We sell garage door openers, and buyers want to open the door from outside without a remote control. We need a wireless garage door keypad with a flip-up cover.

1. Volume: 300,000 a year.
2. Radio: works our openers by rolling code on 315 and 390 MHz.
3. Keys: ten digits, a door up/down key and a programming key, readable in the dark. Digit centres 12 to 16 mm apart, stroke 0.8 to 1.5 mm, push 1 to 2.5 N.
4. Cover: one finger opens it with 3 to 10 N. It stays open by itself, clear of the keys.
5. Weather: outdoors in full sun, -20 to 60 °C. Withstands splashes from any side with the cover shut (IP44).
6. Power: household batteries that last at least a year at ten uses a day. The owner changes them from the front, with the keypad still on the wall. Their door opens with 8 to 20 N.
7. Mounting: the two 3.5 mm wall screws of our installation kit, heads 6.6 mm across and 2.9 mm high. The upper head is left standing 3.2 mm off the wall. Nobody may lift the keypad off without first opening it.
8. Size when shut: at most 190 mm high, 75 mm wide and 35 mm deep, to fit beside a door frame.
9. Mass: at most 150 g with batteries, because we post spares.
10. Cost: at most 6 dollars ex works, without batteries.
11. Maker: a consumer-electronics firm with its own assembly lines. Its regular suppliers cover die casting, board assembly, sheet metal, rubber and plastics moulding, machining, wire forming, extrusion, painting, plating, ultrasonic welding, cable making and catalogue hardware.

## Design

The brief asks for two things that pull against each other: a box that keeps water out for years, and one that an owner opens with a finger or a thumb. I settle the power first, because it sets the size.

**Where the cells go**

With lights and radio on I expect about 31 mA, and the lights stay on for 15 s. Ten uses a day take 10 x 15 s x 31 mA / 3600 = 1.3 mAh, or about 470 mAh a year. A 220 mAh coin cell lasts under six months. Two AAA alkaline cells hold about 1000 mAh and give 3 V. Two AA cells would last longer, but they add about 23 g to a keypad that I estimate at 130 g, and 153 g is over the limit. So it is two AAA.

Behind the circuit board they would save height, but the owner would have to take the keypad off the wall. They go below the keys, behind a door of their own. Standing upright they need about 49 mm between the backs of their contacts; lying across, one above the other, they take 22 mm. Upright cells would stretch the shut keypad from 170 to about 197 mm, past the 190 allowed. They lie across, at a pitch of 11.5 mm.

The gap between the contact buttons is 47.6 mm. A 0.5 mm wire spring at each minus end is squeezed from 6.5 to 3.8 mm. At about 1.75 N/mm that presses each cell with 2.7 x 1.75 = 4.7 N. Lips beside the buttons keep the flat end of a reversed cell from touching.

The empty bay also takes the lower wall screw. Its head lies behind the two cells, and the keypad can't be lifted off until the door is open and that screw is out. The upper screw hooks into a keyhole with an 8 mm entry and a 4 mm slot. An open keyhole would let wall water into the electronics, so this one has a hood and is blind.

**The housings**

A zinc casting would screen the antenna, so the case is plastic. ABS yellows and turns brittle in full sun; ASA moulds as easily and keeps its colour much better. Walls are about 2 mm. The mouldings weigh roughly 80 g, so 3 mm walls would add 40 g and break the mass limit.

Front and rear housings meet 15 mm from the wall. Four 2.2 mm thread-forming screws come from behind, so the face has no screw holes. Bosses land on posts at the seam, and these hard stops, not the assembler's torque, set how far the seal is squeezed.

**Keys that are also the seal**

Fourteen separate switches at three or four cents each would take about fifty cents of a six-dollar product, and would still need key caps and a gasket. One silicone mat does it all: twelve keys, their springs, the light guide and the seal. Under each digit is a conductive pill 1.0 mm above the board; each long key has two, so it closes wherever it is pressed. Digits are at a pitch of 14 mm.

Each key hangs on a web that slopes at 45 degrees. With a web 0.42 mm thick I estimate that a digit folds at 1.6 N, but the wide up/down key would take 2.7 N, over the 2.5 allowed. So that key alone has a 0.36 mm web. Push falls at least in step with thickness, to 2.7 x 0.36 / 0.42 = 2.3 N or less, and at most with its cube, to 1.7 N.

Figures, and arrows on the up/down key, are sunk 0.4 mm into the key tops. A roller inks the tops with black silicone ink but doesn't reach the figures, which stay bare and let the light through.

A fence on the rear housing surrounds the board. The mat's rim and bead lie on it, 4.8 mm high when free, in a gap of 3.8 mm under the key panel: 1.0 / 4.8 = 21% squeeze. Water that passes the case seam runs round the outside of the fence and leaves by four drains in the back. The two battery leads enter through a notch that a plug of the mat fills.

**A cover that folds up against the wall**

Hinged at the top, the cover is a tray that sheds rain over the face and sides. Its floor rests on the body's raised ridge and clears the keys by about 0.9 mm. To fold right up, its short end needs somewhere to go. I put the hinge on a tongue, with the axis 18 mm above the body; the short end reaches about 16 mm past the axis and stands clear. It meets the back of the tongue at 2.5 degrees past upright, with the tip 3 mm off the wall. A harder push brings the tip against the wall.

A steel hinge rod is one more part and one more operation. Moulded pins cost neither, but something must spring by 1.4 mm a side to let them in. The cover's cheeks can't: they are 1.6 mm thick and rooted 7.5 mm from the pin, and would strain 1.5 x 1.6 x 1.4 / 7.5² = 6%. So the side walls of the tongue are slit into arms 18.5 mm long and 2 mm thick, which strain 1.5 x 2 x 1.4 / 18.5² = 1.2%. ASA yields near 2%. A rib beside each pin drops into a groove of the arm and holds the cover open, with an estimated 65 N mm.

Shut, a rigid catch on the cover sits behind a nib on the bottom wall of the rear housing. Slits divide that wall into two spring arms, each about 20 mm long to its root and 2.3 mm thick. Release bends them 1.3 mm: 1.5 x 2.3 x 1.3 / 20² = 1.1%. That is below yield for one bend, but ten uses a day make 7300 bends a year, so the arms' fatigue life is to be tested. Arms half as long would strain four times as much, well past yield. The slits end in 1.5 mm radii and also drain the battery bay.

**The battery door**

It slides down on two rails and comes right off. A latch arm 16.2 mm wide and 1.3 mm thick rides over a sill in the front housing. The barb's holding face is at 60 degrees to the slide, so a firm thumb frees it; the lead-in is at 41 degrees. A shallow arch in the door's lower rim leaves room for the catch arms, which rise as the cover lets go.

**Making and assembling it**

At 300,000 a year the four ASA pieces are injection moulded, with side cores for sockets, rails, latch and catch. The mat is compression moulded over pills cut from sheet, and its key tops are then inked. The contacts are stamped from 0.3 mm stainless strip and nickel plated for soldering; plus and minus share one die. Cells and screws are bought.

The springs and leads are soldered first. With the rear housing on its back, the contacts are pushed into their slots, then come the board, the leads in their notch, the mat and the front housing. Four screws close it, and the cover springs on. The owner hangs it, drives the lower screw, puts in the cells and slides the door up.

**Against the brief**

- Volume: met; moulding, stamping and coiling all suit it, and the regular suppliers cover them.
- Radio by rolling code on both frequencies: not shown. The model has only a bare board; transmitter, aerial and diodes are still to be laid out, then tested.
- Keys: twelve, lit from behind; pitch 14 mm and stroke 1.0 mm, met. Push: not yet shown; I estimate digits at 1.6 N, the up/down key at 1.7 to 2.3 N, and the programming key, whose outline is 50 mm long to a digit's 41, at 1.6 x 50 / 41 = 2.0 N. The up/down key comes within a tenth of the 2.5 N limit before its web varies, so that web's thickness is to be settled on sample mats. It may also wear out sooner. The programming key has no diode beside it: its P gets only what the lamp 8 mm below it sends through the mat, and may be too dim; if so, it needs a diode of its own. Push, light and the wear of the ink are to be tested.
- Cover: estimated at 4.3 to 7.5 N as drawn, but 2.6 to 10.4 N where the extremes of tolerance and friction meet, so just missed there. The catch's bite must vary less: its mould is to be cut short and corrected after the first mouldings, to limits still to be worked out. It stays open by its detent; to be tested.
- Splashes, sun and temperature: to be tested. After long heat the squeeze may fall to about 13% at the middle of the sides. The lead notch is no tight gland, so the board is to be lacquered, except on its key contacts. The well in front of the mat has no drain; water could stand there and freeze round the keys, so one must be added.
- Battery life: about two years by the sum above, before sleep current and the cells' loss in the cold, both still to be worked out; to be tested. Change from the front: met.
- Battery door: about 11 N under a thumb by estimate. It misses at about 7.5 N when pulled without pressing, and at 21 to 25 N with high friction. The barb needs a less steep holding face, so that friction counts for less, and a wider arm to restore the pull; angle and width are to be worked out together. To be tested.
- Wall screws, and no lifting off unopened: met.
- Size: 170 x 67 x 29 mm, met.
- Mass: 130 g by estimate, to be weighed.
- Cost: not costed, so the 6 dollars stay open until the suppliers have quoted. The single mat, moulded hinge pins and shared contact die serve it.

One more point is open: slamming the cover with the deepest catch and high friction may leave a small set in the catch arms. A shallower bite would spare them, but might let go when the mouldings vary. The limits for the bite must rule out both; if none can, the arms must change.

The change to the latch, the catch's correction, the well's drain and the radio circuit aren't in the model that follows; release waits for them all.

design.py (build123d, millimetres) builds the pieces and their assembly, and ends with product, the parts list, where each made piece names the folder of its shop programs. Its other words: bodies: what moves as one, the first standing still; joins: how the copies of a body hold; joints: a tree, each at 0 in the pose drawn; holds_by: the pair that keeps a setting, or hand, or load; stops: copies that meet at the end of a range; followers: pushed along until they touch; cables: drawn only; order: each copy with the way it comes from, and how far; show: about six seconds of the product at work; stands: false if it is held, hung or bolted down; mounted: what a wall, door or bench holds; comes_out: pulls right out; limbs: a latch, tab or flap that bends as part of its piece; yearly: how many are made in a year; spec: the ratings, loads, sizes and flows of such a product.

FILE: design.py
"""Wireless garage door keypad with a flip-up cover.

The pieces of the body share one frame: X across, Y up from the bottom edge, Z out from the wall.
"""
from functools import cache
from math import atan2, cos, degrees, radians, sin, tan

from build123d import *


# Body
WIDTH, LENGTH, BOW, CORNER = 60, 119.5, 60, 10
DEPTH, SEAM_Z, BEVEL_Z, PANEL_Z = 26, 15, 23.5, 24  # depths
WALL, DRAFT = 2, 0.6
CEILING = PANEL_Z - WALL
FLANK, RIDGE_OUT, RIDGE_IN, PANEL_IN = 1.2, 5, 6.3, 8.3  # creases of the face, in from the outline
DOOR_Y, DOOR_GAP, DOOR_LEAN = 33, 0.1, 3
REAR_WALL, REAR_DRAFT = 2.3, 0.3
LEDGE, CHIN = 0.6, 3.6  # the bottom wall of the rear housing stands LEDGE below the door, and falls back to CHIN
ARM_L, ARM_Z, ARM_SLIT, ARM_ROOT_R = 22, 9.4, 0.8, 1.5  # two spring arms in that wall give way to the cover's catch
NIB, NIB_R, NIB_LEAD_H, NIB_LEAD, NIB_RAMP = 1.8, 18, 0.5, 28, 40  # their edge swells to a nib with a lead-in, so that the catch outlasts the mouldings' tolerances
ARM_LIFT, ARM_ARCH_R = 0.6, 300  # the catch lifts the arms as it leaves them, into a shallow arch in the door's rim
BRACE_Y = 34  # back of the wall under the lower edge of the panel
LAP_IN, LAP_H, LAP_PLAY = 1.35, 1.5, 0.15  # lap joint of the housings
THUMB_R, THUMB_Y, THUMB_Z = 32, -1.2, 7
GRIP_L, GRIP_W, GRIP_H, GRIP_YS = 17, 2.2, 0.6, (14.5, 19)

# Hinge
TONGUE_W, NOSE_R, PIVOT_Y, PIVOT_Z = 39.6, 6, 137.5, 19
PIN_D, PIN_GRIP, SOCKET_D, TONGUE_RIB_X = 4, 1.4, 4.2, 7
PIN_X, PIN_FLAT = TONGUE_W / 2 - PIN_GRIP, PIN_D / 2 * cos(radians(45))
SOCKET_ARM_Y, SOCKET_ARM_R, SOCKET_SLIT = 119, 3.7, 1.2  # each side wall of the tongue is a spring arm: its root, its end round the socket
DETENT_L, DETENT_H, DETENT_CREST, DETENT_FLANK = 4.5, 0.9, 0.5, 50  # it holds the open cover with about 65 N mm
LEAN = 2.5  # the open cover stands so far past upright
SHUT = 180.2 + LEAN  # its floor then lies on the ridge of the door

# Cover: Y from the pivot to the free end, Z from the pivot to the rim
COVER_W, COVER_HEEL, COVER_TIP = 67, (-19.6, 100, 17.5), (154.3, 66, 10)  # an end: apex, bow, corner
HEEL_FALL = 4.5  # the wall at the hinge end falls back so far toward the floor
FLOOR, RIM, HEEL_RIM, LIP_RIM, STEP_Y = -7.5, 10, 7, -2, 1.5
SILL = SEAM_Z - PIVOT_Z - 14.5 * tan(radians(LEAN))  # this edge of the heel meets the back of the tongue
CHEEK_X, CHEEK_T, CHEEK_END = 20.1, 1.6, 3
BLOCK_X, BLOCK_Y, BLOCK_BOW, BLOCK_LEAN, BLOCK_STEP, EAR_ROOT, EAR_ANGLE = 16.3, 139.4, 0.8, 8, 0.8, 141.7, 21.5
CATCH_W, CATCH_Z, CATCH_BITE = 10.5, 5.1, 1.3

# Keys: left edge, right edge, height of the row's middle, key height, radius of the row's arch
PITCH, KEY_W, KEY_H, KEY_R, KEY_PLAY, ROW_Y = 14, 11.2, 10.8, 1.6, 0.25, 44
ROW_ARCH = (0, 600, 280, 150)
KEYS = {str(7 - 3 * row + column): ((column - 1) * PITCH - KEY_W / 2, (column - 1) * PITCH + KEY_W / 2, ROW_Y + (row + 1) * PITCH, KEY_H, ROW_ARCH[row + 1])
        for row in (2, 1, 0) for column in range(3)}
KEYS |= {"0": (-PITCH - KEY_W / 2, -PITCH + KEY_W / 2, ROW_Y, KEY_H, 0),
         "up-down": (-KEY_W / 2, PITCH + KEY_W / 2, ROW_Y, KEY_H, 0),
         "program": (-9.3, 9.3, 104.2, 8, 55)}
PILL_AT = {name: [((x0 + x1) / 2, y)] for name, (x0, x1, y, _, _) in KEYS.items()}
PILL_AT |= {"up-down": [(0, ROW_Y), (PITCH, ROW_Y)], "program": [(-5, 104), (5, 104)]}  # a long key has a pill under each half
PILL_SPOTS = sum(PILL_AT.values(), [])
KEY_TOP = 25.3
LEGEND_X, LEGEND_Y, LEGEND_LINE, LEGEND_DEPTH = 1.5, 2.5, 0.9, 0.4
LEGENDS = {"1": "82", "2": "796413", "3": "7964631", "4": "74693", "5": "974631", "6": "971364", "7": "793", "8": "4697136", "9": "139746", "0": "79317",
           "program": "17964"}  # each figure is a path over the places of a computer's number pad, 7 at top left; the program key has a P
LAMP_Y, LAMP, LAMP_DISH = 96.3, (2.4, 1.4), (4.2, 2.7)  # half axes

# Sealed chamber: a fence of the rear housing stands round the board, and the front housing clamps the mat's rim on to it
FENCE_IN, FENCE_Y, FENCE_R, FENCE_T = 7.2, 35.8, 3, 1.3
BOARD_Z, BOARD_T, BOARD_IN = 16.6, 1.6, FENCE_T + 0.3
MAT_Z = BOARD_Z + BOARD_T
MAT_T, LED_ROOM, STROKE = 1.7, 1, 1
WEB_T, WIDE_WEB_T, WEB_H, WEB_OUT, WEB_NECK = 0.42, 0.36, 1.8, 1.3, 0.5  # in 40 Shore A about 1.6 N fold a digit's web, and at most 2.3 N the wide key's thinner one
BEAD_TOP, SQUEEZE, LEAD_SQUEEZE = 0.3, 1, 0.4
PILL_D, PILL_T, PILL_CUP = 4, 0.5, 4.6
BACKLIGHTS = [(side * PITCH / 2, ROW_Y + (row + 0.5) * PITCH) for row in range(3) for side in (-1, 1)]
PEGS, PEG_D, PEG_HOLE = [(-14, 101), (14, 99)], 2, 2.2
LEDGE_YS, LEDGE_XS, LEDGE_W = (51, 65, 79, 93), (-10, 0, 10), 1.8
STUD_X, STUD_D, STUD_SQUEEZE = 20.4, 1.3, 0.25
LEAD_D, LEAD_X, LEAD_Z, LEAD_HOLE, LEAD_PADS = 1.2, -18, 12.5, 0.8, [(-18.5, 41), (-14.5, 39.2)]  # pads: plus, minus

# Screws
SCREWS = [(side * 25.4, y) for y in (40, 104) for side in (-1, 1)]
SCREW_D, SCREW_L, SCREW_PILOT, SCREW_SEAT, BOSS_D, POST_D = 2.2, 9.5, 1.8, 12.6, 4.6, 7.4
DRAIN_X, DRAIN_W, DRAIN_H, DRAIN_DEPTH = 23.3, 2.8, 2, 0.8
HANGER_Y, HANGER_DROP, HANGER_GAP, WALL_HOLE, WALL_ENTRY, HEAD_Z = 102, 8, 3.2, 4, 8, 6.8  # for No. 6 (3.5 mm) wall screws

# Bay for two IEC LR03 (AAA) cells, 10.5 x 44.5 at most
CELL_D, CELL_L, CELL_YS, CELL_Z, SADDLE_D, SADDLE_XS = 10.3, 44.3, (15, 26.5), 10.4, 10.6, (-16, -7, 7, 16)
BAY_Y = sum(CELL_YS) / 2
BAY_X, BAY_OUT, BAY_TOP, BAY_END, MARK_X = 25.3, 26.5, 21.4, 32.2, 11.5
RAIL_Y, RAIL_Z, RAIL_H, RAIL_W, RAIL_PLAY, SLIDE_PLAY, LEAD_IN = 13.5, 16.8, 1.4, 1.1, 0.15, 0.2, 0.7
LATCH_W, LATCH_SLIT, LATCH_ROOT, LATCH_END, LATCH_Z, LATCH_T, BARB, BARB_RAMP = 16.2, 1.6, 22.2, 35.3, 17.9, 1.3, 0.9, 30
LATCH_LIFT, LATCH_PRELOAD, DOOR_Z, DOOR_TRAVEL = 1.2, 0.4, SEAM_Z + DOOR_GAP, 36

# Contacts: X out from the wall, Y along the bay, Z toward the cell
STRIP, PLATE_X, PLATE_W, PLATE_FOOT, PLATE_TOP, BLANK_R = 0.3, 24.6, 9.4, 6.5, 15, 0.15
BUTTON_D, BUTTON_H, TOOTH_Z, TOOTH_BITE = 3.4, 0.5, 10.5, 0.2
TAG_W, TAG_Z, TAG_HOLE = 3, 17, 1
SLOT_TOP, LIP_W, LIP_T = 13, 1.3, 1.1
BUTTON_X = PLATE_X - STRIP - BUTTON_H
SPRING_D, SPRING_WIRE, SPRING_COILS, SPRING_FREE = 5.5, 0.5, 2.5, 6.5
SPRING_L = 2 * BUTTON_X + BUTTON_H - CELL_L


def slope(height, angle=DRAFT):
    return height * tan(radians(angle))


def plan(width, low, high, inset, z):
    """Straight sides, two bowed ends (apex, bow, corner) and round corners, drawn in by inset."""
    half, halves = width / 2 - inset, []
    for (apex, bow, corner), way in ((low, -1), (high, 1)):
        hub, x = Vector(0, apex - way * bow), width / 2 - corner
        centre = hub + (x, way * ((bow - corner) ** 2 - x ** 2) ** 0.5)
        halves.append((hub + (centre - hub).normalized() * (bow - inset), Vector(half, centre.Y), (0, apex - way * inset), corner - inset))
    (a, b, bottom, r0), (d, c, top, r1) = halves
    flip = lambda p: (-p.X, p.Y)
    with BuildSketch(mode=Mode.PRIVATE) as sketch:
        with BuildLine():
            ThreePointArc(flip(a), bottom, a)
            RadiusArc(a, b, -r0)
            Line(b, c)
            RadiusArc(c, d, -r1)
            ThreePointArc(d, top, flip(d))
            RadiusArc(flip(d), flip(c), -r1)
            Line(flip(c), flip(b))
            RadiusArc(flip(b), flip(a), -r0)
        make_face()
    return Pos(0, 0, z) * sketch.face()


def body_plan(inset, z, chin=0):
    return plan(WIDTH, (chin, BOW, CORNER), (LENGTH, BOW, CORNER), inset, z)


def cover_plan(inset, z):
    apex, bow, corner = COVER_HEEL
    return plan(COVER_W, (apex + HEEL_FALL * (z < RIM), bow, corner), COVER_TIP, inset, z)


def stack(*sections, blends=()):
    """A ruled loft through the sections; blends: (height, radius) of the creases that are rounded."""
    with BuildPart(mode=Mode.PRIVATE) as part:
        loft(sections, ruled=True)
        for z, radius in blends:
            fillet(level(part, z), radius)
    return part.part


def level(part, z):
    return [e for e in part.edges() if all(abs((e @ t).Z - z) < 1e-4 for t in (0, 0.5, 1))]


def block(x0, x1, y0, y1, z0, z1, draft=DRAFT):
    """A rib or pocket of these sizes at z0, drafted toward z1."""
    with BuildPart(mode=Mode.PRIVATE) as part:
        with BuildSketch(Plane.XY.offset(z0)), Locations(((x0 + x1) / 2, (y0 + y1) / 2)):
            Rectangle(abs(x1 - x0), abs(y1 - y0))
        extrude(amount=z1 - z0, taper=draft)
    return part.part


def along(x0, x1, y0, y1, z0, z1):
    """A pocket of these sizes at y0 that widens toward y1, for a side core."""
    return Rot(-90, 0, 0) * block(x0, x1, -z1, -z0, y0, y1, -DRAFT)


def post(d, z0, z1, draft=DRAFT):
    """A round post or hole of diameter d at z0, drafted toward z1."""
    with BuildPart(mode=Mode.PRIVATE) as part:
        with BuildSketch(Plane.XY.offset(z0)):
            Circle(d / 2)
        extrude(amount=z1 - z0, taper=draft)
    return part.part


def across(width, *points):
    """A side profile of (y, z) points, extruded to both sides."""
    with BuildPart(mode=Mode.PRIVATE) as part:
        with BuildSketch(Plane.YZ):
            Polygon(*points, align=None)
        extrude(amount=width / 2, both=True)
    return part.part


def prism(z0, z1, *points):
    """A plan of (x, y) points between two heights."""
    with BuildPart(mode=Mode.PRIVATE) as part:
        with BuildSketch(Plane.XY.offset(z0)):
            Polygon(*points, align=None)
        extrude(amount=z1 - z0, dir=(0, 0, 1))
    return part.part


def both(shape):
    return [shape, shape.mirror(Plane.YZ)]


def door_line(gap=0):
    """The seam between the front housing and the door; its normal points up."""
    return Plane((0, DOOR_Y - gap, PANEL_Z), x_dir=(1, 0, 0), z_dir=(0, cos(radians(DOOR_LEAN)), -sin(radians(DOOR_LEAN))))


def key_plan(key, grow, z):
    x0, x1, y, height, arch = key
    x0, x1, half = x0 - grow, x1 + grow, height / 2 + grow
    with BuildSketch(mode=Mode.PRIVATE) as sketch:
        with Locations(((x0 + x1) / 2, y)):
            Rectangle(x1 - x0, 4 * half if arch else 2 * half)
        if arch:
            with Locations((0, y - arch)):
                Circle(arch + half, mode=Mode.INTERSECT)
                Circle(arch - half, mode=Mode.SUBTRACT)
        fillet([v for v in sketch.vertices() if min(abs(v.X - x0), abs(v.X - x1)) < 1e-6], KEY_R + grow)
    return Pos(0, 0, z) * sketch.face()


def oval(axes, grow, z):
    with BuildSketch(mode=Mode.PRIVATE) as sketch:
        Ellipse(axes[0] + grow, axes[1] + grow)
    return Pos(0, LAMP_Y, z) * sketch.face()


@cache
def face_form():
    """The outside that the front housing and the door share: flank, bevel, ridge, sunken panel, and the tongue."""
    with BuildPart(mode=Mode.PRIVATE) as tongue:
        add(block(-TONGUE_W / 2, TONGUE_W / 2, LENGTH - 2 * PANEL_IN, PIVOT_Y + NOSE_R, SEAM_Z, DEPTH))
        fillet(tongue.edges().group_by(Axis.Z)[-1].sort_by(Axis.Y)[-1], NOSE_R)
    with BuildPart(mode=Mode.PRIVATE) as form:
        add(stack(body_plan(0, SEAM_Z), body_plan(FLANK, BEVEL_Z), body_plan(RIDGE_OUT, DEPTH), blends=[(BEVEL_Z, 1.5), (DEPTH, 2)]))
        add(tongue.part)
        add(stack(body_plan(PANEL_IN, PANEL_Z), body_plan(RIDGE_IN, DEPTH), blends=[(PANEL_Z, 1.5)]), mode=Mode.SUBTRACT)
        fillet(form.faces().filter_by(Plane.XY).sort_by(Axis.Z)[-1].inner_wires()[0].edges(), 1)
    return form.part


@cache
def face_room():
    """The hollow behind the face, with a groove under the ridge that keeps the wall even"""
    groove = DEPTH - WALL - 0.3
    with BuildPart(mode=Mode.PRIVATE) as room:
        add(stack(body_plan(WALL, SEAM_Z), body_plan(WALL + 1, BEVEL_Z - 1.2), body_plan(RIDGE_OUT, groove)))
        add(stack(body_plan(FENCE_IN, CEILING), body_plan(RIDGE_IN - 0.5, groove)), mode=Mode.SUBTRACT)
    return room.part


@cache
def front_form():
    with BuildPart(mode=Mode.PRIVATE) as form:
        add(face_form())
        split(bisect_by=door_line(), keep=Keep.TOP)
        add([stack(key_plan(key, KEY_PLAY, CEILING), key_plan(key, KEY_PLAY + 0.05, PANEL_Z)) for key in KEYS.values()], mode=Mode.SUBTRACT)
        add(stack(oval(LAMP, 0.1, CEILING), oval(LAMP, 0.15, PANEL_Z - 0.6), oval(LAMP_DISH, 0, PANEL_Z)), mode=Mode.SUBTRACT)
    return form.part


def latch_window(end):
    """The door's barb rides up its sloping sill and drops behind it; its top stops the latch arm"""
    half, sill, foot = LATCH_W / 2 + 0.5, LATCH_Z - 0.1, DOOR_Y - 0.6
    ramp = across(2 * half, (BRACE_Y - 0.4, sill), (foot, sill - 0.7), (end, sill - 0.7 - slope(foot - end)), (end, sill))
    return along(-half, half, BRACE_Y, end, sill, LATCH_Z + LATCH_T + LATCH_LIFT) + ramp


def detent(play=0):
    """A V rib beside the cover's pin. It drops into one groove of the socket arm when open, and into another when shut"""
    crest, root = CHEEK_X - DETENT_H - play, CHEEK_X + 0.2
    foot = DETENT_CREST / 2 + slope(root - crest, 90 - DETENT_FLANK)
    points = (crest, -DETENT_CREST / 2), (root, -foot), (root, foot), (crest, DETENT_CREST / 2)
    return Rot(90, 0, 0) * prism(1, DETENT_L + 5 * play, *points)


def socket_cuts(end):
    """The socket and the slit that frees its arm, from inside the tongue out to end"""
    middle, inside = SOCKET_ARM_R + SOCKET_SLIT / 2, TONGUE_W / 2 - WALL - 0.5
    with BuildPart(mode=Mode.PRIVATE) as cuts:
        with BuildSketch(Plane.YZ.offset(inside)):
            with BuildLine():
                FilletPolyline((SOCKET_ARM_Y, PIVOT_Z + middle), (PIVOT_Y + middle, PIVOT_Z + middle), (PIVOT_Y + middle, SEAM_Z), radius=2.8)
            trace(line_width=SOCKET_SLIT)
            with Locations((SOCKET_ARM_Y, PIVOT_Z + middle)):
                Circle(SOCKET_SLIT / 2)
            with Locations((PIVOT_Y, PIVOT_Z)):
                Circle(SOCKET_D / 2)
        extrude(amount=end - inside, dir=(1, 0, 0))
    return cuts.part


def make_front_housing():
    inside = TONGUE_W / 2 - WALL
    with BuildPart(mode=Mode.PRIVATE) as hollow:  # the tongue is cored from behind
        add(block(-inside, inside, LENGTH - PANEL_IN, PIVOT_Y + NOSE_R - WALL, SEAM_Z, DEPTH - WALL))
        fillet(hollow.edges().group_by(Axis.Z)[-1].sort_by(Axis.Y)[-1], NOSE_R - WALL)
        add(stack(body_plan(0, SEAM_Z), body_plan(-slope(DEPTH - SEAM_Z), DEPTH)), mode=Mode.SUBTRACT)
        add(both(block(TONGUE_RIB_X - 0.6, TONGUE_RIB_X + 0.6, LENGTH - PANEL_IN, PIVOT_Y + NOSE_R, DEPTH - WALL, SEAM_Z)), mode=Mode.SUBTRACT)
    with BuildPart(mode=Mode.PRIVATE) as room:
        add(face_room())
        add(stack(body_plan(LAP_IN - LAP_PLAY, SEAM_Z), body_plan(LAP_IN - LAP_PLAY + 0.05, SEAM_Z + LAP_H + 0.2)))
        for x, y in SCREWS:  # bosses, each tied to the wall
            with Locations((x, y)):
                add(post(BOSS_D + 0.2, DEPTH, SEAM_Z), mode=Mode.SUBTRACT)
            add(block(x, x * 1.15, y - 1.7, y + 1.7, DEPTH, SEAM_Z + LAP_H + 0.2), mode=Mode.SUBTRACT)
        add(block(-WIDTH / 2, WIDTH / 2, DOOR_Y - 2, BRACE_Y, DEPTH, SEAM_Z), mode=Mode.SUBTRACT)  # this wall keeps the panel flat on the seal
    with BuildPart() as housing:
        add(front_form())
        add([room.part, hollow.part, latch_window(DOOR_Y - 2)], mode=Mode.SUBTRACT)
        with Locations(*SCREWS):  # pilots for thread-forming screws
            add(post(SCREW_PILOT, SEAM_Z, SCREW_SEAT + SCREW_L + 0.7), mode=Mode.SUBTRACT)
        with Locations(*[(side * STUD_X, y) for side in (-1, 1) for y in LEDGE_YS[::3]]):  # studs press the mat, and with it the board, on to the ledges
            add(post(STUD_D, CEILING, MAT_Z + MAT_T - STUD_SQUEEZE))
        add(both(socket_cuts(TONGUE_W)), mode=Mode.SUBTRACT)
        with Locations(*[Pos(0, PIVOT_Y, PIVOT_Z) * Rot(turn - LEAN, 0, 0) for turn in (0, SHUT)]):
            add(both(detent(0.05)), mode=Mode.SUBTRACT)
        ramp = prism(-PIN_D / 2 - 0.5, PIN_D / 2 + 0.5, (TONGUE_W / 2 - LEAD_IN, 0), (TONGUE_W / 2 + LEAD_IN, 0), (TONGUE_W / 2 + LEAD_IN, 3 * LEAD_IN))
        add(both(Pos(0, PIVOT_Y, SEAM_Z) * Rot(90, 0, 0) * ramp), mode=Mode.SUBTRACT)  # leads the pins in
    return housing.part


@cache
def door_form():
    with BuildPart(mode=Mode.PRIVATE) as grip:
        with BuildSketch(Plane.XY.offset(PANEL_Z)):
            SlotOverall(GRIP_L, GRIP_W)
        extrude(amount=GRIP_H)
        fillet(level(grip, PANEL_Z + GRIP_H), GRIP_H - 0.1)
    with BuildPart(mode=Mode.PRIVATE) as form:
        add(face_form())
        split(bisect_by=door_line(DOOR_GAP), keep=Keep.BOTTOM)
        split(bisect_by=Plane.XY.offset(DOOR_Z))
        with Locations(*[(0, y) for y in GRIP_YS]):
            add(grip.part)
    return form.part


def rail(play, side_play, end):
    """The door's rail, or with play its groove. Both widen alike toward the top, so the door enters loose and ends snug"""
    return along(BAY_X + 0.5, BAY_OUT + RAIL_W + side_play, RAIL_Y, end, RAIL_Z - play, RAIL_Z + RAIL_H + play)


def door_pockets(end):
    """Drafted along Y as far as end: the two slits in the seam, and the gap over the latch arm and the grooves with their flared mouths"""
    pad, mouth = BAY_OUT + SLIDE_PLAY - 0.4, DOOR_Y - 0.5
    return [along(-LATCH_W / 2 - 0.3, LATCH_W / 2 + 0.3, LATCH_ROOT, end, LATCH_Z + LATCH_T, CEILING + 0.05),
            *both(along(LATCH_W / 2 + 0.05, LATCH_W / 2 + LATCH_SLIT - 0.05, DOOR_Y - 0.55, end, CEILING - 1, PANEL_Z + 0.5)),
            *both(rail(RAIL_PLAY, SLIDE_PLAY, end)),
            *both(prism(DOOR_Z, BAY_TOP + 0.3, (pad, mouth - 2.5), (pad + 0.4 + LEAD_IN, mouth), (pad + 0.5 + LEAD_IN, end), (pad, end)))]


def make_battery_door():
    catch, heel = BRACE_Y - LATCH_PRELOAD, LATCH_ROOT - 1.6
    tip = catch + slope(BARB, BARB_RAMP)
    with BuildPart(mode=Mode.PRIVATE) as room:
        add(face_room())
        add(both(block(BAY_OUT + SLIDE_PLAY - 0.1, WIDTH, RAIL_Y - 1.5, 2 * DOOR_Y, DEPTH, SEAM_Z)), mode=Mode.SUBTRACT)  # pads for the grooves
    with BuildPart() as door:
        add(door_form())
        add(room.part, mode=Mode.SUBTRACT)
        with BuildSketch(Plane.XZ), Locations((0, DOOR_Z + ARM_LIFT - ARM_ARCH_R)):  # room for the catch arms to rise
            Circle(ARM_ARCH_R)
        extrude(amount=-RAIL_Y, mode=Mode.SUBTRACT)
        # ribs that keep the cells in their saddles
        add([block(x - 0.6, x + 0.6, CELL_YS[0] - 2, CELL_YS[1] + 2, CEILING, CELL_Z + SADDLE_D / 2 + 0.55) for x in SADDLE_XS[::3]])
        # latch arm; its barb is drawn into the sill, and pulls the seam shut
        add(across(LATCH_W, (heel, CEILING), (heel + 0.1, LATCH_Z), (catch, LATCH_Z), (tip, LATCH_Z - BARB), (tip + 0.15, LATCH_Z - BARB),
                   (LATCH_END, LATCH_Z), (LATCH_END, LATCH_Z + LATCH_T), (LATCH_ROOT + 1, LATCH_Z + LATCH_T), (LATCH_ROOT + 1, CEILING)))
        add(door_pockets(LATCH_END + 1), mode=Mode.SUBTRACT)
    return door.part

def rear_hull(inset, z):
    back = 1 - z / SEAM_Z
    return stack(body_plan(inset + REAR_DRAFT * back, z, (CHIN + LEDGE) * back - LEDGE), body_plan(inset, SEAM_Z, -LEDGE))


def inner_plan(inset, z):
    """The outline of fence, mat and board."""
    with BuildSketch(mode=Mode.PRIVATE) as sketch:
        add(body_plan(FENCE_IN + inset, 0))
        split(bisect_by=Plane.XZ.offset(-FENCE_Y - inset), keep=Keep.BOTTOM)
        fillet(sketch.vertices().group_by(Axis.Y)[0], FENCE_R - inset)
    return Pos(0, 0, z) * sketch.face()


def head_room(end):
    """The room for the upper wall screw's head is cored from the top, so that the keyhole is blind"""
    return along(-WALL_ENTRY / 2 + 0.3, WALL_ENTRY / 2 - 0.3, HANGER_Y - HANGER_DROP + 2.5, end, HANGER_GAP - 0.15, HEAD_Z - 0.2)

@cache
def rear_openings():
    """All that is cored from the back, and the head's room"""
    with BuildPart(mode=Mode.PRIVATE) as keyhole:
        with BuildSketch(), Locations((0, HANGER_Y - HANGER_DROP)):  # the entry is a blind pocket, whose draft drains it to the back
            Circle(WALL_ENTRY / 2)
            Rectangle(WALL_ENTRY, WALL_ENTRY / 2, align=(Align.CENTER, Align.MIN))
        extrude(amount=HEAD_Z, taper=3)
        with BuildSketch(), Locations((0, HANGER_Y - HANGER_DROP / 2)):
            SlotOverall(HANGER_DROP + 3.5, WALL_HOLE, rotation=90)
        extrude(amount=HANGER_GAP)
        add(head_room(LENGTH + 1))
    # what seeps through the case seam runs round the fence, and leaves above each screw post by a hole and a groove in the back
    drains = [shape for _, y in SCREWS[::2] for x, z in ((DRAIN_X + DRAIN_W, WALL), (WIDTH, DRAIN_DEPTH))
              for shape in both(block(DRAIN_X, x, y + POST_D / 2 + 0.1, y + POST_D / 2 + DRAIN_H, 0, z))]
    return [keyhole.part, Pos(0, BAY_Y) * post(WALL_HOLE + 0.1, 0, WALL), *drains,
            *both(block(BAY_OUT, BAY_OUT + 1.6, RAIL_Y + 3, BAY_END, 0, SEAM_Z - 1.5)),
            *[Pos(x, y) * post(5, 0, SCREW_SEAT) for x, y in SCREWS]]


@cache
def rear_form():
    with BuildPart(mode=Mode.PRIVATE) as slits:  # they free the arms, and drain the bay at its lowest point
        with BuildSketch(Plane.XZ.offset(-9)), Locations((0, ARM_Z - ARM_SLIT / 2)):
            Rectangle(2 * (ARM_L - ARM_ROOT_R), ARM_SLIT)
            with Locations(*[(side * (ARM_L - ARM_ROOT_R), ARM_SLIT / 2 - ARM_ROOT_R) for side in (-1, 1)]):
                Circle(ARM_ROOT_R)
        extrude(amount=12, taper=-DRAFT)
        add(along(-ARM_SLIT / 2, ARM_SLIT / 2, 4, -3, ARM_Z - ARM_SLIT / 2, SEAM_Z + 1))
        add(rear_hull(REAR_WALL, WALL), mode=Mode.SUBTRACT)
    with BuildPart(mode=Mode.PRIVATE) as form:
        add(rear_hull(0, 0))
        fillet(level(form, 0), 1)
        with Locations((0, THUMB_Y + THUMB_R)):  # the thumb lip, in whose root the slit lies
            add(post(2 * THUMB_R, THUMB_Z + WALL, THUMB_Z, 2) & block(-WIDTH, WIDTH, -WIDTH, 12 - THUMB_R, 0, SEAM_Z))
        with Locations((0, NIB_R - NIB)):
            add([post(2 * NIB_R, SEAM_Z - NIB_LEAD_H, SEAM_Z, NIB_LEAD), post(2 * NIB_R, SEAM_Z - NIB_LEAD_H, ARM_Z + 0.5, NIB_RAMP)])
        add([*rear_openings(), slits.part], mode=Mode.SUBTRACT)
    return form.part


def lead_notch(z):
    """Both leads pass the underside of the fence in this notch, and a plug of the mat fills it and presses on them"""
    return block(LEAD_X - LEAD_D / 2 - 0.05, LEAD_X + LEAD_D / 2 + 0.05, FENCE_Y - 0.5, FENCE_Y + FENCE_T + 0.5, MAT_Z, z)


def make_rear_housing():
    rim, face = WIDTH / 2 - LAP_IN - 0.3, PLATE_X - STRIP
    low, high, lip, divider = CELL_YS[0] - PLATE_W / 2, CELL_YS[1] + PLATE_W / 2, face - LIP_T, (CELL_YS[1] - CELL_YS[0] - PLATE_W) / 2
    spread, ledge = slope(MAT_Z - WALL), FENCE_IN + BOARD_IN + LEDGE_W
    with BuildPart(mode=Mode.PRIVATE) as ribs:
        # cell saddles
        add([block(x - 0.65, x + 0.65, 0, FENCE_Y + 0.5, WALL, CELL_Z - 2) for x in SADDLE_XS])
        with Locations(*[(0, y, CELL_Z + (SADDLE_D - CELL_D) / 2) for y in CELL_YS]):
            Cylinder(SADDLE_D / 2, WIDTH, rotation=(0, 90, 0), mode=Mode.SUBTRACT)
        # each contact stands on a step, between a pad behind and lips in front, and its teeth bite into the stops at its edges; the lips keep a reversed cell off the button
        for y in CELL_YS:
            add([*both(block(PLATE_X, BAY_X + 0.5, y - 1, y + 1, WALL, SLOT_TOP, 0)), *both(block(lip, BAY_X + 0.5, y - 0.65, y + 0.65, WALL, PLATE_FOOT))])
        for y0, y1 in ((0, low + LIP_W), (BAY_Y - divider - LIP_W, BAY_Y + divider + LIP_W), (high - LIP_W, BAY_END + 0.3)):
            add(both(block(lip - 0.1, face + 0.05, y0, y1, WALL, SLOT_TOP)))
        add([*both(block(face - 0.5, rim, 0, low, WALL, SLOT_TOP, 0)), *both(block(face - 0.5, BAY_OUT, high, BAY_END + 0.1, WALL, SLOT_TOP, 0)),
             block(0.5 - face, -BAY_OUT, BAY_Y - divider, BAY_Y + divider, WALL, SLOT_TOP, 0)])
        add(both(block(BAY_X - 0.1, rim, RAIL_Y + 0.5, BAY_END + 1.3, WALL, SEAM_Z)))
        with Locations(*SCREWS):
            add(post(POST_D, WALL, SEAM_Z))
        # hood over the keyhole
        add(block(-WALL_ENTRY / 2 - 1.4, WALL_ENTRY / 2 + 1.4, HANGER_Y - HANGER_DROP - WALL_ENTRY / 2 - 1.4, LENGTH, WALL, HEAD_Z + 1.5))
        add(rear_hull(1, 1), mode=Mode.INTERSECT)
    with BuildPart(mode=Mode.PRIVATE) as lap:
        add(stack(body_plan(LAP_IN, SEAM_Z), body_plan(LAP_IN + 0.03, SEAM_Z + LAP_H)))
        add(stack(body_plan(REAR_WALL, SEAM_Z), body_plan(REAR_WALL - 0.02, SEAM_Z + LAP_H)), mode=Mode.SUBTRACT)
        split(bisect_by=door_line(DOOR_Y - BRACE_Y - 0.8), keep=Keep.TOP)
    with BuildPart(mode=Mode.PRIVATE) as fence:
        add(stack(inner_plan(-spread, WALL), inner_plan(0, MAT_Z)))
        add([stack(inner_plan(FENCE_T + spread, WALL), inner_plan(FENCE_T, MAT_Z)), lead_notch(LEAD_Z)], mode=Mode.SUBTRACT)
    with BuildPart(mode=Mode.PRIVATE) as bay_wall:  # with its rail; both are tapered where the door comes on
        add([block(BAY_X + 0.05, BAY_OUT, RAIL_Y + 0.7, BAY_END, SEAM_Z, BAY_TOP), rail(0, 0, BAY_END - 0.2)])
        add(prism(SEAM_Z, BAY_TOP, (BAY_X, RAIL_Y - 1), (BAY_X, RAIL_Y + 0.8), (BAY_OUT - 0.5, RAIL_Y + 0.8), (BAY_OUT + RAIL_W + 0.2, RAIL_Y + 5), (WIDTH, RAIL_Y - 1)), mode=Mode.SUBTRACT)
    with BuildPart() as housing:
        add(rear_form())
        add(rear_hull(REAR_WALL, WALL), mode=Mode.SUBTRACT)
        add([ribs.part, lap.part, fence.part, *both(bay_wall.part)])
        # plus and minus signs on the floor of the bay
        with BuildSketch(Plane.XY.offset(WALL)):
            with Locations(*[(side * MARK_X, y) for side in (-1, 1) for y in CELL_YS]):
                Rectangle(5, 1)
            with Locations((-MARK_X, CELL_YS[0]), (MARK_X, CELL_YS[1])):
                Rectangle(1, 5)
        extrude(amount=0.4)
        # ledges and pegs for the board
        for y in LEDGE_YS:
            add(both(block(WIDTH / 2 - ledge, WIDTH / 2 - FENCE_IN - 0.5, y - 0.65, y + 0.65, WALL, BOARD_Z)))
        add([block(x - 0.65, x + 0.65, FENCE_Y + 0.5, FENCE_Y + BOARD_IN + LEDGE_W, WALL, BOARD_Z) for x in LEDGE_XS])
        with Locations(*PEGS):
            add([post(3.6, WALL, BOARD_Z), post(PEG_D, BOARD_Z, MAT_Z + 0.8, 2)])
        add(rear_openings(), mode=Mode.SUBTRACT)
        with Locations(*SCREWS):
            add(post(SCREW_D + 0.4, SCREW_SEAT, SEAM_Z, 0), mode=Mode.SUBTRACT)
    return housing.part


@cache
def cover_form():
    return stack(cover_plan(0, RIM), cover_plan(0.8, FLOOR + 3.2), cover_plan(6.7, FLOOR - WALL), blends=[(FLOOR + 3.2, 3.5), (FLOOR - WALL, 6)])


def ear(x):
    return EAR_ROOT + slope(x - BLOCK_X, EAR_ANGLE)


def end_wall(z):
    """Plan of the cover's recessed end wall: two slanted ears, and a leaning middle with a finger scoop behind it."""
    grow, front = slope(RIM - z), BLOCK_Y - slope(RIM - z, BLOCK_LEAN)
    far, thick = COVER_W / 2 + 1, WALL + grow
    with BuildSketch(mode=Mode.PRIVATE) as sketch:
        with BuildLine():
            side = Polyline((BLOCK_X + grow, front), (BLOCK_X + grow, EAR_ROOT - grow), (far, ear(far) - grow), (far, ear(far) + thick), (BLOCK_X, EAR_ROOT + thick))
            mirror(side, Plane.YZ)
            for end, middle in ((side @ 0, front + BLOCK_BOW), (side @ 1, BLOCK_Y + BLOCK_BOW + thick - 0.3)):
                ThreePointArc((-end.X, end.Y), (0, middle), end)
        make_face()
        fillet([v for v in sketch.vertices() if abs(v.X) < far - 1 and v.Y < EAR_ROOT + 0.1], 0.8)
    return Pos(0, 0, z) * sketch.face()


def heel_slot(end):
    """The slot for the tongue, and a groove under each pin. They widen toward end, for the side core that shapes the pins."""
    inside, back = PIN_X - 0.4, -DETENT_L - 0.8
    with BuildPart(mode=Mode.PRIVATE) as slot:
        add(along(-CHEEK_X, CHEEK_X, PIN_FLAT, end, FLOOR - 0.05, RIM + 1))
        add([block(-inside, inside, end - 1, PIN_D, 2 * FLOOR, SILL, 0), block(-inside, inside, back, PIN_D, 2 * FLOOR, 0, 0),
             block(-COVER_W, COVER_W, back, PIN_D, 0, 2 * RIM, 0)], mode=Mode.SUBTRACT)
    return slot.part


def make_cover():
    heel, tip, bottom = COVER_HEEL[0] - 1, PIVOT_Y + NIB - CATCH_BITE, FLOOR - WALL
    with BuildPart(mode=Mode.PRIVATE) as cheek:
        add(block(CHEEK_X, CHEEK_X + CHEEK_T, heel, CHEEK_END, HEEL_RIM, bottom, -DRAFT))
        fillet(cheek.edges().group_by(Axis.Z)[-1].sort_by(Axis.Y)[-1], 1.5)
    with BuildPart(mode=Mode.PRIVATE) as room:
        add(stack(cover_plan(WALL, RIM), cover_plan(WALL + 0.8, FLOOR + 4), cover_plan(7.5, FLOOR), blends=[(FLOOR + 4, 1.5), (FLOOR, 4)]))
        with BuildSketch(Plane.XY.offset(LIP_RIM)):  # beyond the end wall only the finger lip is left
            far = ear(COVER_W / 2) + 1
            Polygon((0, BLOCK_Y + 1.5), (BLOCK_X, EAR_ROOT + 1), (COVER_W / 2, far), (COVER_W / 2, far + 20), (0, far + 20), align=None)
            mirror(about=Plane.YZ)
        extrude(amount=RIM - LIP_RIM)
        add([stack(end_wall(RIM), end_wall(bottom)), *both(cheek.part)], mode=Mode.SUBTRACT)
    with BuildPart(mode=Mode.PRIVATE) as pin:  # a ramp leads it in, and two flats free it from core and side core
        with BuildSketch(Plane.YZ.offset(PIN_X)):
            Circle(PIN_D / 2)
        extrude(amount=CHEEK_X + 0.5 - PIN_X)
        split(bisect_by=Plane((PIN_X, 0, 0.7), z_dir=(cos(radians(35)), 0, -sin(radians(35)))))
        add(block(0, COVER_W, -PIN_D, PIN_FLAT, -PIN_FLAT, PIN_D), mode=Mode.INTERSECT)
    with BuildPart() as cover:
        add(cover_form())
        add(room.part, mode=Mode.SUBTRACT)
        add(across(COVER_W + 2, (heel, HEEL_RIM), (STEP_Y, HEEL_RIM), (STEP_Y + 0.5, RIM), (heel, RIM)), mode=Mode.SUBTRACT)
        add(heel_slot(heel), mode=Mode.SUBTRACT)
        # the corners of the end wall's middle lie a step below the rim
        add(both(prism(RIM - BLOCK_STEP, RIM, (0, ear(0) - 0.1), (BLOCK_X + 1, ear(0)), (BLOCK_X + 1, ear(BLOCK_X + 1) - 0.1))), mode=Mode.SUBTRACT)
        add([*both(pin.part), *both(detent())])
        # the catch snaps behind the nib of the rear housing; shut, it is drawn into the nib's ramp
        wall = BLOCK_Y + BLOCK_BOW
        add(across(CATCH_W, (wall, CATCH_Z - slope(wall - tip, 90 - NIB_RAMP)), (tip, CATCH_Z), (tip, CATCH_Z + 0.3), (wall, RIM - 1.5)))
    return cover.part


@cache
def mat_form():
    base, top, crest = MAT_Z + MAT_T, CEILING + SQUEEZE, (FENCE_T - BEAD_TOP) / 2
    with BuildPart(mode=Mode.PRIVATE) as form:
        # the seal bead stands over the fence, and is drawn at its free height
        add(stack(inner_plan(0, MAT_Z), inner_plan(0, base), inner_plan(crest, top)))
        add(stack(inner_plan(FENCE_T, base), inner_plan(crest + BEAD_TOP, top)), mode=Mode.SUBTRACT)
        for key in KEYS.values():  # the web rises to a neck under the cap, which strips from the mould
            add(stack(key_plan(key, WEB_OUT, base), key_plan(key, -WEB_NECK, base + WEB_H), key_plan(key, 0, CEILING + 0.4), key_plan(key, -0.05, KEY_TOP), blends=[(KEY_TOP, 0.6)]))
        add(stack(oval(LAMP, 0, base), oval(LAMP, -0.05, PANEL_Z - 0.2)))
    return form.part


def key_room(key, web):
    """The hollow under a key, which leaves a web of this thickness"""
    base, rise = MAT_Z + MAT_T, atan2(WEB_H, WEB_OUT + WEB_NECK)
    foot, head, roof = WEB_OUT - web / sin(rise), -WEB_NECK - web * sin(rise), base + WEB_H - web * cos(rise)
    return stack(key_plan(key, foot + 0.05, MAT_Z), key_plan(key, foot, base), key_plan(key, head, roof))


def legend(key, path):
    """The strokes of a figure, to be sunk into the top of its key"""
    x0, x1, y, _, arch = key
    x = (x0 + x1) / 2
    y -= x ** 2 / (2 * arch) if arch else 0
    spots = [(x + LEGEND_X * ((int(n) - 1) % 3 - 1), y + LEGEND_Y * ((int(n) - 1) // 3 - 1)) for n in path]
    with BuildPart(mode=Mode.PRIVATE) as part:
        with BuildSketch(Plane.XY.offset(KEY_TOP - LEGEND_DEPTH)):
            for (u0, v0), (u1, v1) in zip(spots, spots[1:]):
                with Locations(((u0 + u1) / 2, (v0 + v1) / 2)):
                    Rectangle(abs(u1 - u0) + LEGEND_LINE, abs(v1 - v0) + LEGEND_LINE)
        extrude(amount=2 * LEGEND_DEPTH, dir=(0, 0, 1))
    return part.part


def make_key_mat():
    base, pill = MAT_Z + MAT_T, MAT_Z + STROKE
    arrows = [prism(KEY_TOP - LEGEND_DEPTH, KEY_TOP + LEGEND_DEPTH, (PITCH / 2 - 2 * way, ROW_Y + 0.5 * way), (PITCH / 2 + 2 * way, ROW_Y + 0.5 * way), (PITCH / 2, ROW_Y + 3.1 * way))
              for way in (1, -1)]
    with BuildPart() as mat:
        add(mat_form())
        add([key_room(key, WIDE_WEB_T if name == "up-down" else WEB_T) for name, key in KEYS.items()], mode=Mode.SUBTRACT)
        add([*[legend(KEYS[name], path) for name, path in LEGENDS.items()], *arrows], mode=Mode.SUBTRACT)
        with Locations(*PILL_SPOTS):  # each pill lies in a cup of the mould, and bonds to the tip of its post as the mat cures
            add(post(PILL_CUP, pill, base + WEB_H, -12))
            add(post(PILL_D, pill, pill + PILL_T, 0), mode=Mode.SUBTRACT)
        with BuildSketch(Plane.XY.offset(MAT_Z)):
            with Locations(*BACKLIGHTS):  # each diode's pocket opens into the keys round it, for light and air
                Rectangle(3.6, 4.2)
            with Locations((0, LAMP_Y)):
                SlotOverall(3.4, 1.8)
            with Locations(*PEGS):
                Circle(PEG_HOLE / 2)
        extrude(amount=LED_ROOM, mode=Mode.SUBTRACT)
        add(block(3, 4.5, KEYS["2"][2] + PILL_D, KEYS["program"][2], MAT_Z, MAT_Z + 0.4), mode=Mode.SUBTRACT)  # air channel to the program key
        add(lead_notch(LEAD_Z + 2 * LEAD_D - LEAD_SQUEEZE) & block(-WIDTH, WIDTH, FENCE_Y + 0.1, FENCE_Y + FENCE_T, MAT_Z, LEAD_Z))
    return mat.part


def make_carbon_pill():
    with BuildPart() as pill:
        with BuildSketch():
            Circle(PILL_D / 2)
        extrude(amount=PILL_T)
    return pill.part


def make_circuit_board():
    with BuildPart() as board:
        with BuildSketch():
            add(inner_plan(BOARD_IN, 0))
            with Locations(*PEGS):
                Circle(PEG_HOLE / 2, mode=Mode.SUBTRACT)
            with Locations(*LEAD_PADS):
                Circle(LEAD_HOLE / 2, mode=Mode.SUBTRACT)
        extrude(amount=BOARD_T)
    return board.part


def plate_outline(slot, tag=()):
    """A plate for a slot of this width: a lead-in at its foot, a tooth on each edge, and the points of half a tag."""
    half = slot / 2 - 0.15
    edge = [(PLATE_FOOT, half - 1), (PLATE_FOOT + 1.5, half), (TOOTH_Z, slot / 2 + TOOTH_BITE), (TOOTH_Z, half), (PLATE_TOP, half), *tag]
    return [(x, -y) for x, y in edge] + edge[::-1]


BRIDGE_BUTTONS = [y - BAY_Y for y in CELL_YS]
BRIDGE_OUTLINE = plate_outline(CELL_YS[1] - CELL_YS[0] + PLATE_W)
END_OUTLINE = plate_outline(PLATE_W, [(PLATE_TOP, TAG_W / 2), (TAG_Z + TAG_W / 2, TAG_W / 2)])


def contact(outline, buttons, holes=()):
    """A plate with embossed buttons; a button meets a cell's plus pole, or centres the spring for its minus pole."""
    with BuildPart() as part:
        with BuildSketch() as blank:
            Polygon(*outline, align=None)
            fillet(blank.vertices(), BLANK_R)
            for hole in holes:
                with Locations(hole):
                    Circle(TAG_HOLE / 2, mode=Mode.SUBTRACT)
        extrude(amount=STRIP)
        with Locations(*[(CELL_Z, y) for y in buttons]):
            add(post(BUTTON_D + 2 * BUTTON_H, STRIP, STRIP + BUTTON_H, 45))
            add(post(BUTTON_D + 2 * BUTTON_H, 0, BUTTON_H, 45), mode=Mode.SUBTRACT)
    return part.part


def make_end_contact():
    """The plus and the minus contact; a lead is soldered in the hole of its tag."""
    return contact(END_OUTLINE, [0], [(TAG_Z, 0)])


def make_bridge_contact():
    return contact(BRIDGE_OUTLINE, BRIDGE_BUTTONS)


def make_cell_spring():
    with BuildPart() as spring:
        with BuildSketch():
            Circle(SPRING_D / 2)
            Circle(SPRING_D / 2 - SPRING_WIRE, mode=Mode.SUBTRACT)
        extrude(amount=SPRING_L)
    return spring.part


def make_cell():
    with BuildPart() as cell:
        add(post(CELL_D, 0, CELL_L - 1.2, 0))
        chamfer(cell.edges().filter_by(GeomType.CIRCLE), 0.4)
        add(post(3.7, CELL_L - 1.2, CELL_L, 0))
    return cell.part


def tapping_screw(d, length, head_d, head_h):
    with BuildPart() as screw:
        with BuildSketch(Plane.XZ):
            Polygon((0, -length), (0.1 * d, -length), (d / 2, 0.8 * d - length), (d / 2, 0), (head_d / 2, 0), (head_d / 2, 0.58 * head_h), (head_d / 3, head_h), (0, head_h), align=None)
        revolve(axis=Axis.Z)
        with BuildSketch(Plane.XY.offset(head_h)):
            Rectangle(d, d / 5)
            Rectangle(d / 5, d)
        extrude(amount=-head_h / 2, mode=Mode.SUBTRACT)
    return screw.part


def make_case_screw():
    return tapping_screw(SCREW_D, SCREW_L, 4.2, 1.83)


def make_wall_screw():
    return tapping_screw(3.5, 25, 6.6, 2.9)


HEIGHT = NIB
ON_WALL = Pos(0, 0, HEIGHT) * Rot(90, 0, 0)


def world(x, y, z):
    return [x, -z, y + HEIGHT]

if __name__ == "__main__":
    pill, cell, case_screw, wall_screw = make_carbon_pill(), make_cell(), make_case_screw(), make_wall_screw()
    end_contact, spring = make_end_contact(), make_cell_spring()
    seat = lambda side, y: ON_WALL * Plane((side * PLATE_X, y, 0), x_dir=(0, 0, 1), z_dir=(-side, 0, 0)).location
    assembly = Compound(children=[
        ON_WALL * make_rear_housing(),  # Rear housing-1
        ON_WALL * make_front_housing(),  # Front housing-1
        ON_WALL * make_battery_door(),  # Battery door-1
        ON_WALL * Pos(0, PIVOT_Y, PIVOT_Z) * Rot(-LEAN, 0, 0) * make_cover(),  # Cover-1
        ON_WALL * make_key_mat(),  # Key mat-1
        *[ON_WALL * Pos(x, y, MAT_Z + STROKE) * pill for x, y in PILL_SPOTS],  # Carbon pill
        ON_WALL * Pos(0, 0, BOARD_Z) * make_circuit_board(),  # Circuit board-1
        seat(-1, CELL_YS[0]) * end_contact,  # Plus contact-1
        seat(-1, CELL_YS[1]) * end_contact,  # Minus contact-1
        seat(1, BAY_Y) * make_bridge_contact(),  # Bridge contact-1
        *[seat(side, y) * Pos(CELL_Z, 0, STRIP) * spring for side, y in zip((1, -1), CELL_YS)],  # Cell spring
        *[ON_WALL * Pos(side * (CELL_L - BUTTON_X), y, CELL_Z) * Rot(0, -side * 90, 0) * cell for side, y in zip((1, -1), CELL_YS)],  # Cell
        *[ON_WALL * Pos(x, y, SCREW_SEAT) * Rot(180, 0, 0) * case_screw for x, y in SCREWS],  # Case screw
        *[ON_WALL * Pos(0, y, z) * wall_screw for y, z in ((HANGER_Y, HANGER_GAP), (BAY_Y, WALL))],  # Wall screw
    ])

FRONT, BACK = [0, -1, 0], [0, 1, 0]
WHITE = {"material": "ASA", "finish": "#eeeef0 plastic"}
NICKELLED = {"material": "stainless steel 304", "finish": "nickel"}
PILLS = {spot: f"Carbon pill-{n + 1}" for n, spot in enumerate(PILL_SPOTS)}
SIDES = {"left": -1, "right": 1}
KEY_ARM = 100  # a key sinks straight on its web
KEY_TILT = degrees(STROKE / KEY_ARM)


def lead(cell, lane, finish):
    """An insulated wire from a contact's tag, along the wall of the bay and through the notch in the fence, to its pad"""
    (x, y), z = LEAD_PADS[cell], LEAD_Z + (1.5 - cell) * LEAD_D
    route = [((STRIP - PLATE_X, CELL_YS[cell], TAG_Z), (1, 0.5, 0)), *lane, ((LEAD_X, FENCE_Y - 0.3, z), (0, 1, 0)), ((LEAD_X, FENCE_Y + FENCE_T + 0.3, z), (0, 1, 0)), ((x, y, BOARD_Z), (0, 0, 1))]
    return {"d": LEAD_D, "finish": finish, "through": [["case", world(*at), [u, -w, v]] for at, (u, v, w) in route]}


product = {
    "name": "Wireless garage door keypad",
    "yearly": 300000,

    "pieces": {
        "Rear housing": {"folder": "rear_housing", **WHITE},
        "Front housing": {"folder": "front_housing", **WHITE},
        "Battery door": {"folder": "battery_door", **WHITE},
        "Cover": {"folder": "cover", **WHITE},
        "Key mat": {"folder": "key_mat", "material": "silicone", "finish": "#98a2b0 rubber"},  # translucent, 40 Shore A; the key tops are inked black round their figures
        "Carbon pill": {"folder": "carbon_pill", "material": "silicone", "finish": "black rubber"},  # carbon-filled, conductive grade
        "Circuit board": {"folder": "circuit_board", "material": "FR4", "finish": "green"},
        "Plus contact": {"folder": "end_contact", **NICKELLED},
        "Minus contact": {"folder": "end_contact", **NICKELLED},
        "Bridge contact": {"folder": "bridge_contact", **NICKELLED},
        "Cell spring": {"folder": "cell_spring", **NICKELLED},
        "Cell": {"bought": "CELL AAA"},
        "Case screw": {"bought": "TAPPING 2.2x9.5", "finish": "stainless steel"},
        "Wall screw": {"bought": "TAPPING 3.5x25", "finish": "stainless steel"},
    },
    "bodies": {"case": [], "cover": ["Cover-1"], "door": ["Battery door-1"]},
    "joins": [*[[pill, "Key mat-1", "overmould"] for pill in PILLS.values()],
              ["Cell spring-1", "Bridge contact-1", "solder"], ["Cell spring-2", "Minus contact-1", "solder"],
              *[[f"{name} contact-1", "Rear housing-1", "press"] for name in ("Plus", "Minus", "Bridge")],  # by their teeth
              ["Cover-1", "Front housing-1", "snap"]],  # its pins, which then turn in their sockets
    "limbs": [{"name": "latch", "of": "Battery door-1", "box": [[-LATCH_W / 2 - 0.2, LATCH_ROOT + 0.3, LATCH_Z - BARB - 0.1], [LATCH_W / 2 + 0.2, LATCH_END + 0.2, LATCH_Z + LATCH_T + 0.2]],
               "at": world(0, LATCH_ROOT + 0.3, LATCH_Z + LATCH_T / 2), "axis": [1, 0, 0], "range": [0, 5]},
              *[{"name": f"{name} socket arm", "of": "Front housing-1",
                 "box": [[min(xs), SOCKET_ARM_Y + 1, SEAM_Z - 0.1], [max(xs), PIVOT_Y + SOCKET_ARM_R + 0.1, PIVOT_Z + SOCKET_ARM_R + 0.1]],
                 "at": world(sum(xs) / 2, SOCKET_ARM_Y + 1, PIVOT_Z), "axis": [0, -side, 0], "range": [0, 4.5]}
                for name, side in SIDES.items() for xs in [(side * (TONGUE_W / 2 - WALL - 0.2), side * (TONGUE_W / 2 + 0.2))]],
              *[{"name": f"{name} catch arm", "of": "Rear housing-1", "box": [[min(xs), -NIB - 0.1, ARM_Z - 0.1], [max(xs), 7.5, SEAM_Z + 0.1]],
                 "at": world(xs[1], 5, (ARM_Z + SEAM_Z) / 2), "axis": [0, side, 0], "range": [0, degrees(CATCH_BITE / (ARM_L - 1))]}
                for name, side in SIDES.items() for xs in [(side * 0.1, side * (ARM_L - 1))]],
              *[{"name": f"key {name}", "of": "Key mat-1", "box": [[cap.min.X, cap.center().Y - half, MAT_Z + STROKE], [cap.max.X, cap.center().Y + half, KEY_TOP + 1]],
                 "at": world(cap.center().X, cap.center().Y + KEY_ARM, PANEL_Z), "axis": [1, 0, 0], "range": [0, KEY_TILT], "with": [PILLS[spot] for spot in PILL_AT[name]]}
                for name, key in KEYS.items() for cap in [key_plan(key, 0.02, 0).bounding_box()] for half in [min(cap.size.Y, KEY_H + 0.4) / 2]]],
    "followers": [{"joint": "latch", "between": ["latch", "Front housing-1"], "toward": -1},
                  *[{"joint": f"{name} {arm}", "between": [f"{name} {arm}", "Cover-1"], "toward": -1} for name in SIDES for arm in ("socket arm", "catch arm")]],
    # the catch arms keep the cover shut; the socket arms hold it open by its detent
    "joints": [{"name": "cover", "type": "hinge", "on": "case", "moves": "cover", "at": world(0, PIVOT_Y, PIVOT_Z), "axis": [1, 0, 0], "range": [0, SHUT], "holds_by": ["Cover-1", "right catch arm"]},
               {"name": "door", "type": "slide", "on": "case", "moves": "door", "at": world(0, DOOR_Y, RAIL_Z), "axis": [0, 0, -1], "range": [0, DOOR_TRAVEL], "comes_out": True,
                "holds_by": ["latch", "Front housing-1"]}],
    "stops": [{"joint": "cover", "at": 0, "between": ["Cover-1", "Front housing-1"]},  # a harder push brings its tip against the wall
              {"joint": "cover", "at": SHUT, "between": ["Cover-1", "Battery door-1"]},
              {"joint": "door", "at": 0, "between": ["Battery door-1", "Front housing-1"]}],
    "cables": [lead(0, [((-23.2, BAY_Y, TAG_Z + 1.3), (0, 1, 0)), ((-23.2, CELL_YS[1] + 1, TAG_Z + 1.3), (0, 1, 0)), ((-21.5, BAY_END, SEAM_Z - 0.7), (1, 1, -0.3))], "red plastic"),
               lead(1, [((-22, BAY_END - 1.5, SEAM_Z - 1), (0.2, 1, -1))], "black plastic")],
    "order": [{"group": "mat", "steps": [{"put": ["Key mat-1"]}, {"put": list(PILLS.values()), "from": BACK, "travel": 5}]},
              {"group": "bridge", "steps": [{"put": ["Bridge contact-1"]}, {"put": ["Cell spring-1"], "from": [-1, 0, 0], "travel": 5}]},
              {"group": "minus", "steps": [{"put": ["Minus contact-1"]}, {"put": ["Cell spring-2"], "from": [1, 0, 0], "travel": 5}]},
              {"group": "keypad", "steps": [
                  {"put": ["Rear housing-1"]},
                  *[{"put": [name], "from": FRONT, "travel": 25} for name in ("Plus contact-1", "@minus", "@bridge")],
                  {"put": ["Circuit board-1"], "from": FRONT, "travel": 10},
                  {"put": ["@mat"], "from": FRONT, "travel": 10},
                  {"put": ["Front housing-1"], "from": FRONT, "travel": 15},
                  {"put": [f"Case screw-{n + 1}" for n in range(len(SCREWS))], "from": BACK, "travel": 25},
                  {"put": ["Cover-1"], "from": BACK, "travel": 30}]},
              {"put": ["Wall screw-1"]},  # driven into the wall first; the keypad is hung on it
              {"put": ["@keypad"], "path": [[0, 0, HANGER_DROP], [0, -25, 0]]},
              {"put": ["Wall screw-2"], "from": FRONT, "travel": 50},
              {"put": ["Cell-1", "Cell-2"], "from": FRONT, "travel": 25},
              {"put": ["Battery door-1"], "from": [0, 0, -1], "travel": DOOR_TRAVEL}],
    "show": [{"move": {"cover": SHUT}, "seconds": 1.3}, {"move": {"cover": 0}, "seconds": 1.3}, {"light": True, "seconds": 0.3},
             *[{"move": {f"key {name}": angle}, "seconds": 0.2} for name in ("1", "5", "9", "up-down") for angle in (KEY_TILT, 0)],
             {"light": False, "seconds": 0.3}, {"move": {"door": DOOR_TRAVEL}, "seconds": 0.9}, {"move": {"door": 0}, "seconds": 0.9}],
    "spec": {"volts": 3, "ip": 44, "grams": 130, "use": "outdoor", "celsius": [-20, 60], "size": [COVER_W, None, None],
             "loads": [{"joint": "cover", "newtons": 10}, {"joint": "door", "newtons": 20}]},
    "stands": False,
    "mounted": ["Rear housing-1", "Wall screw-1", "Wall screw-2"],
}
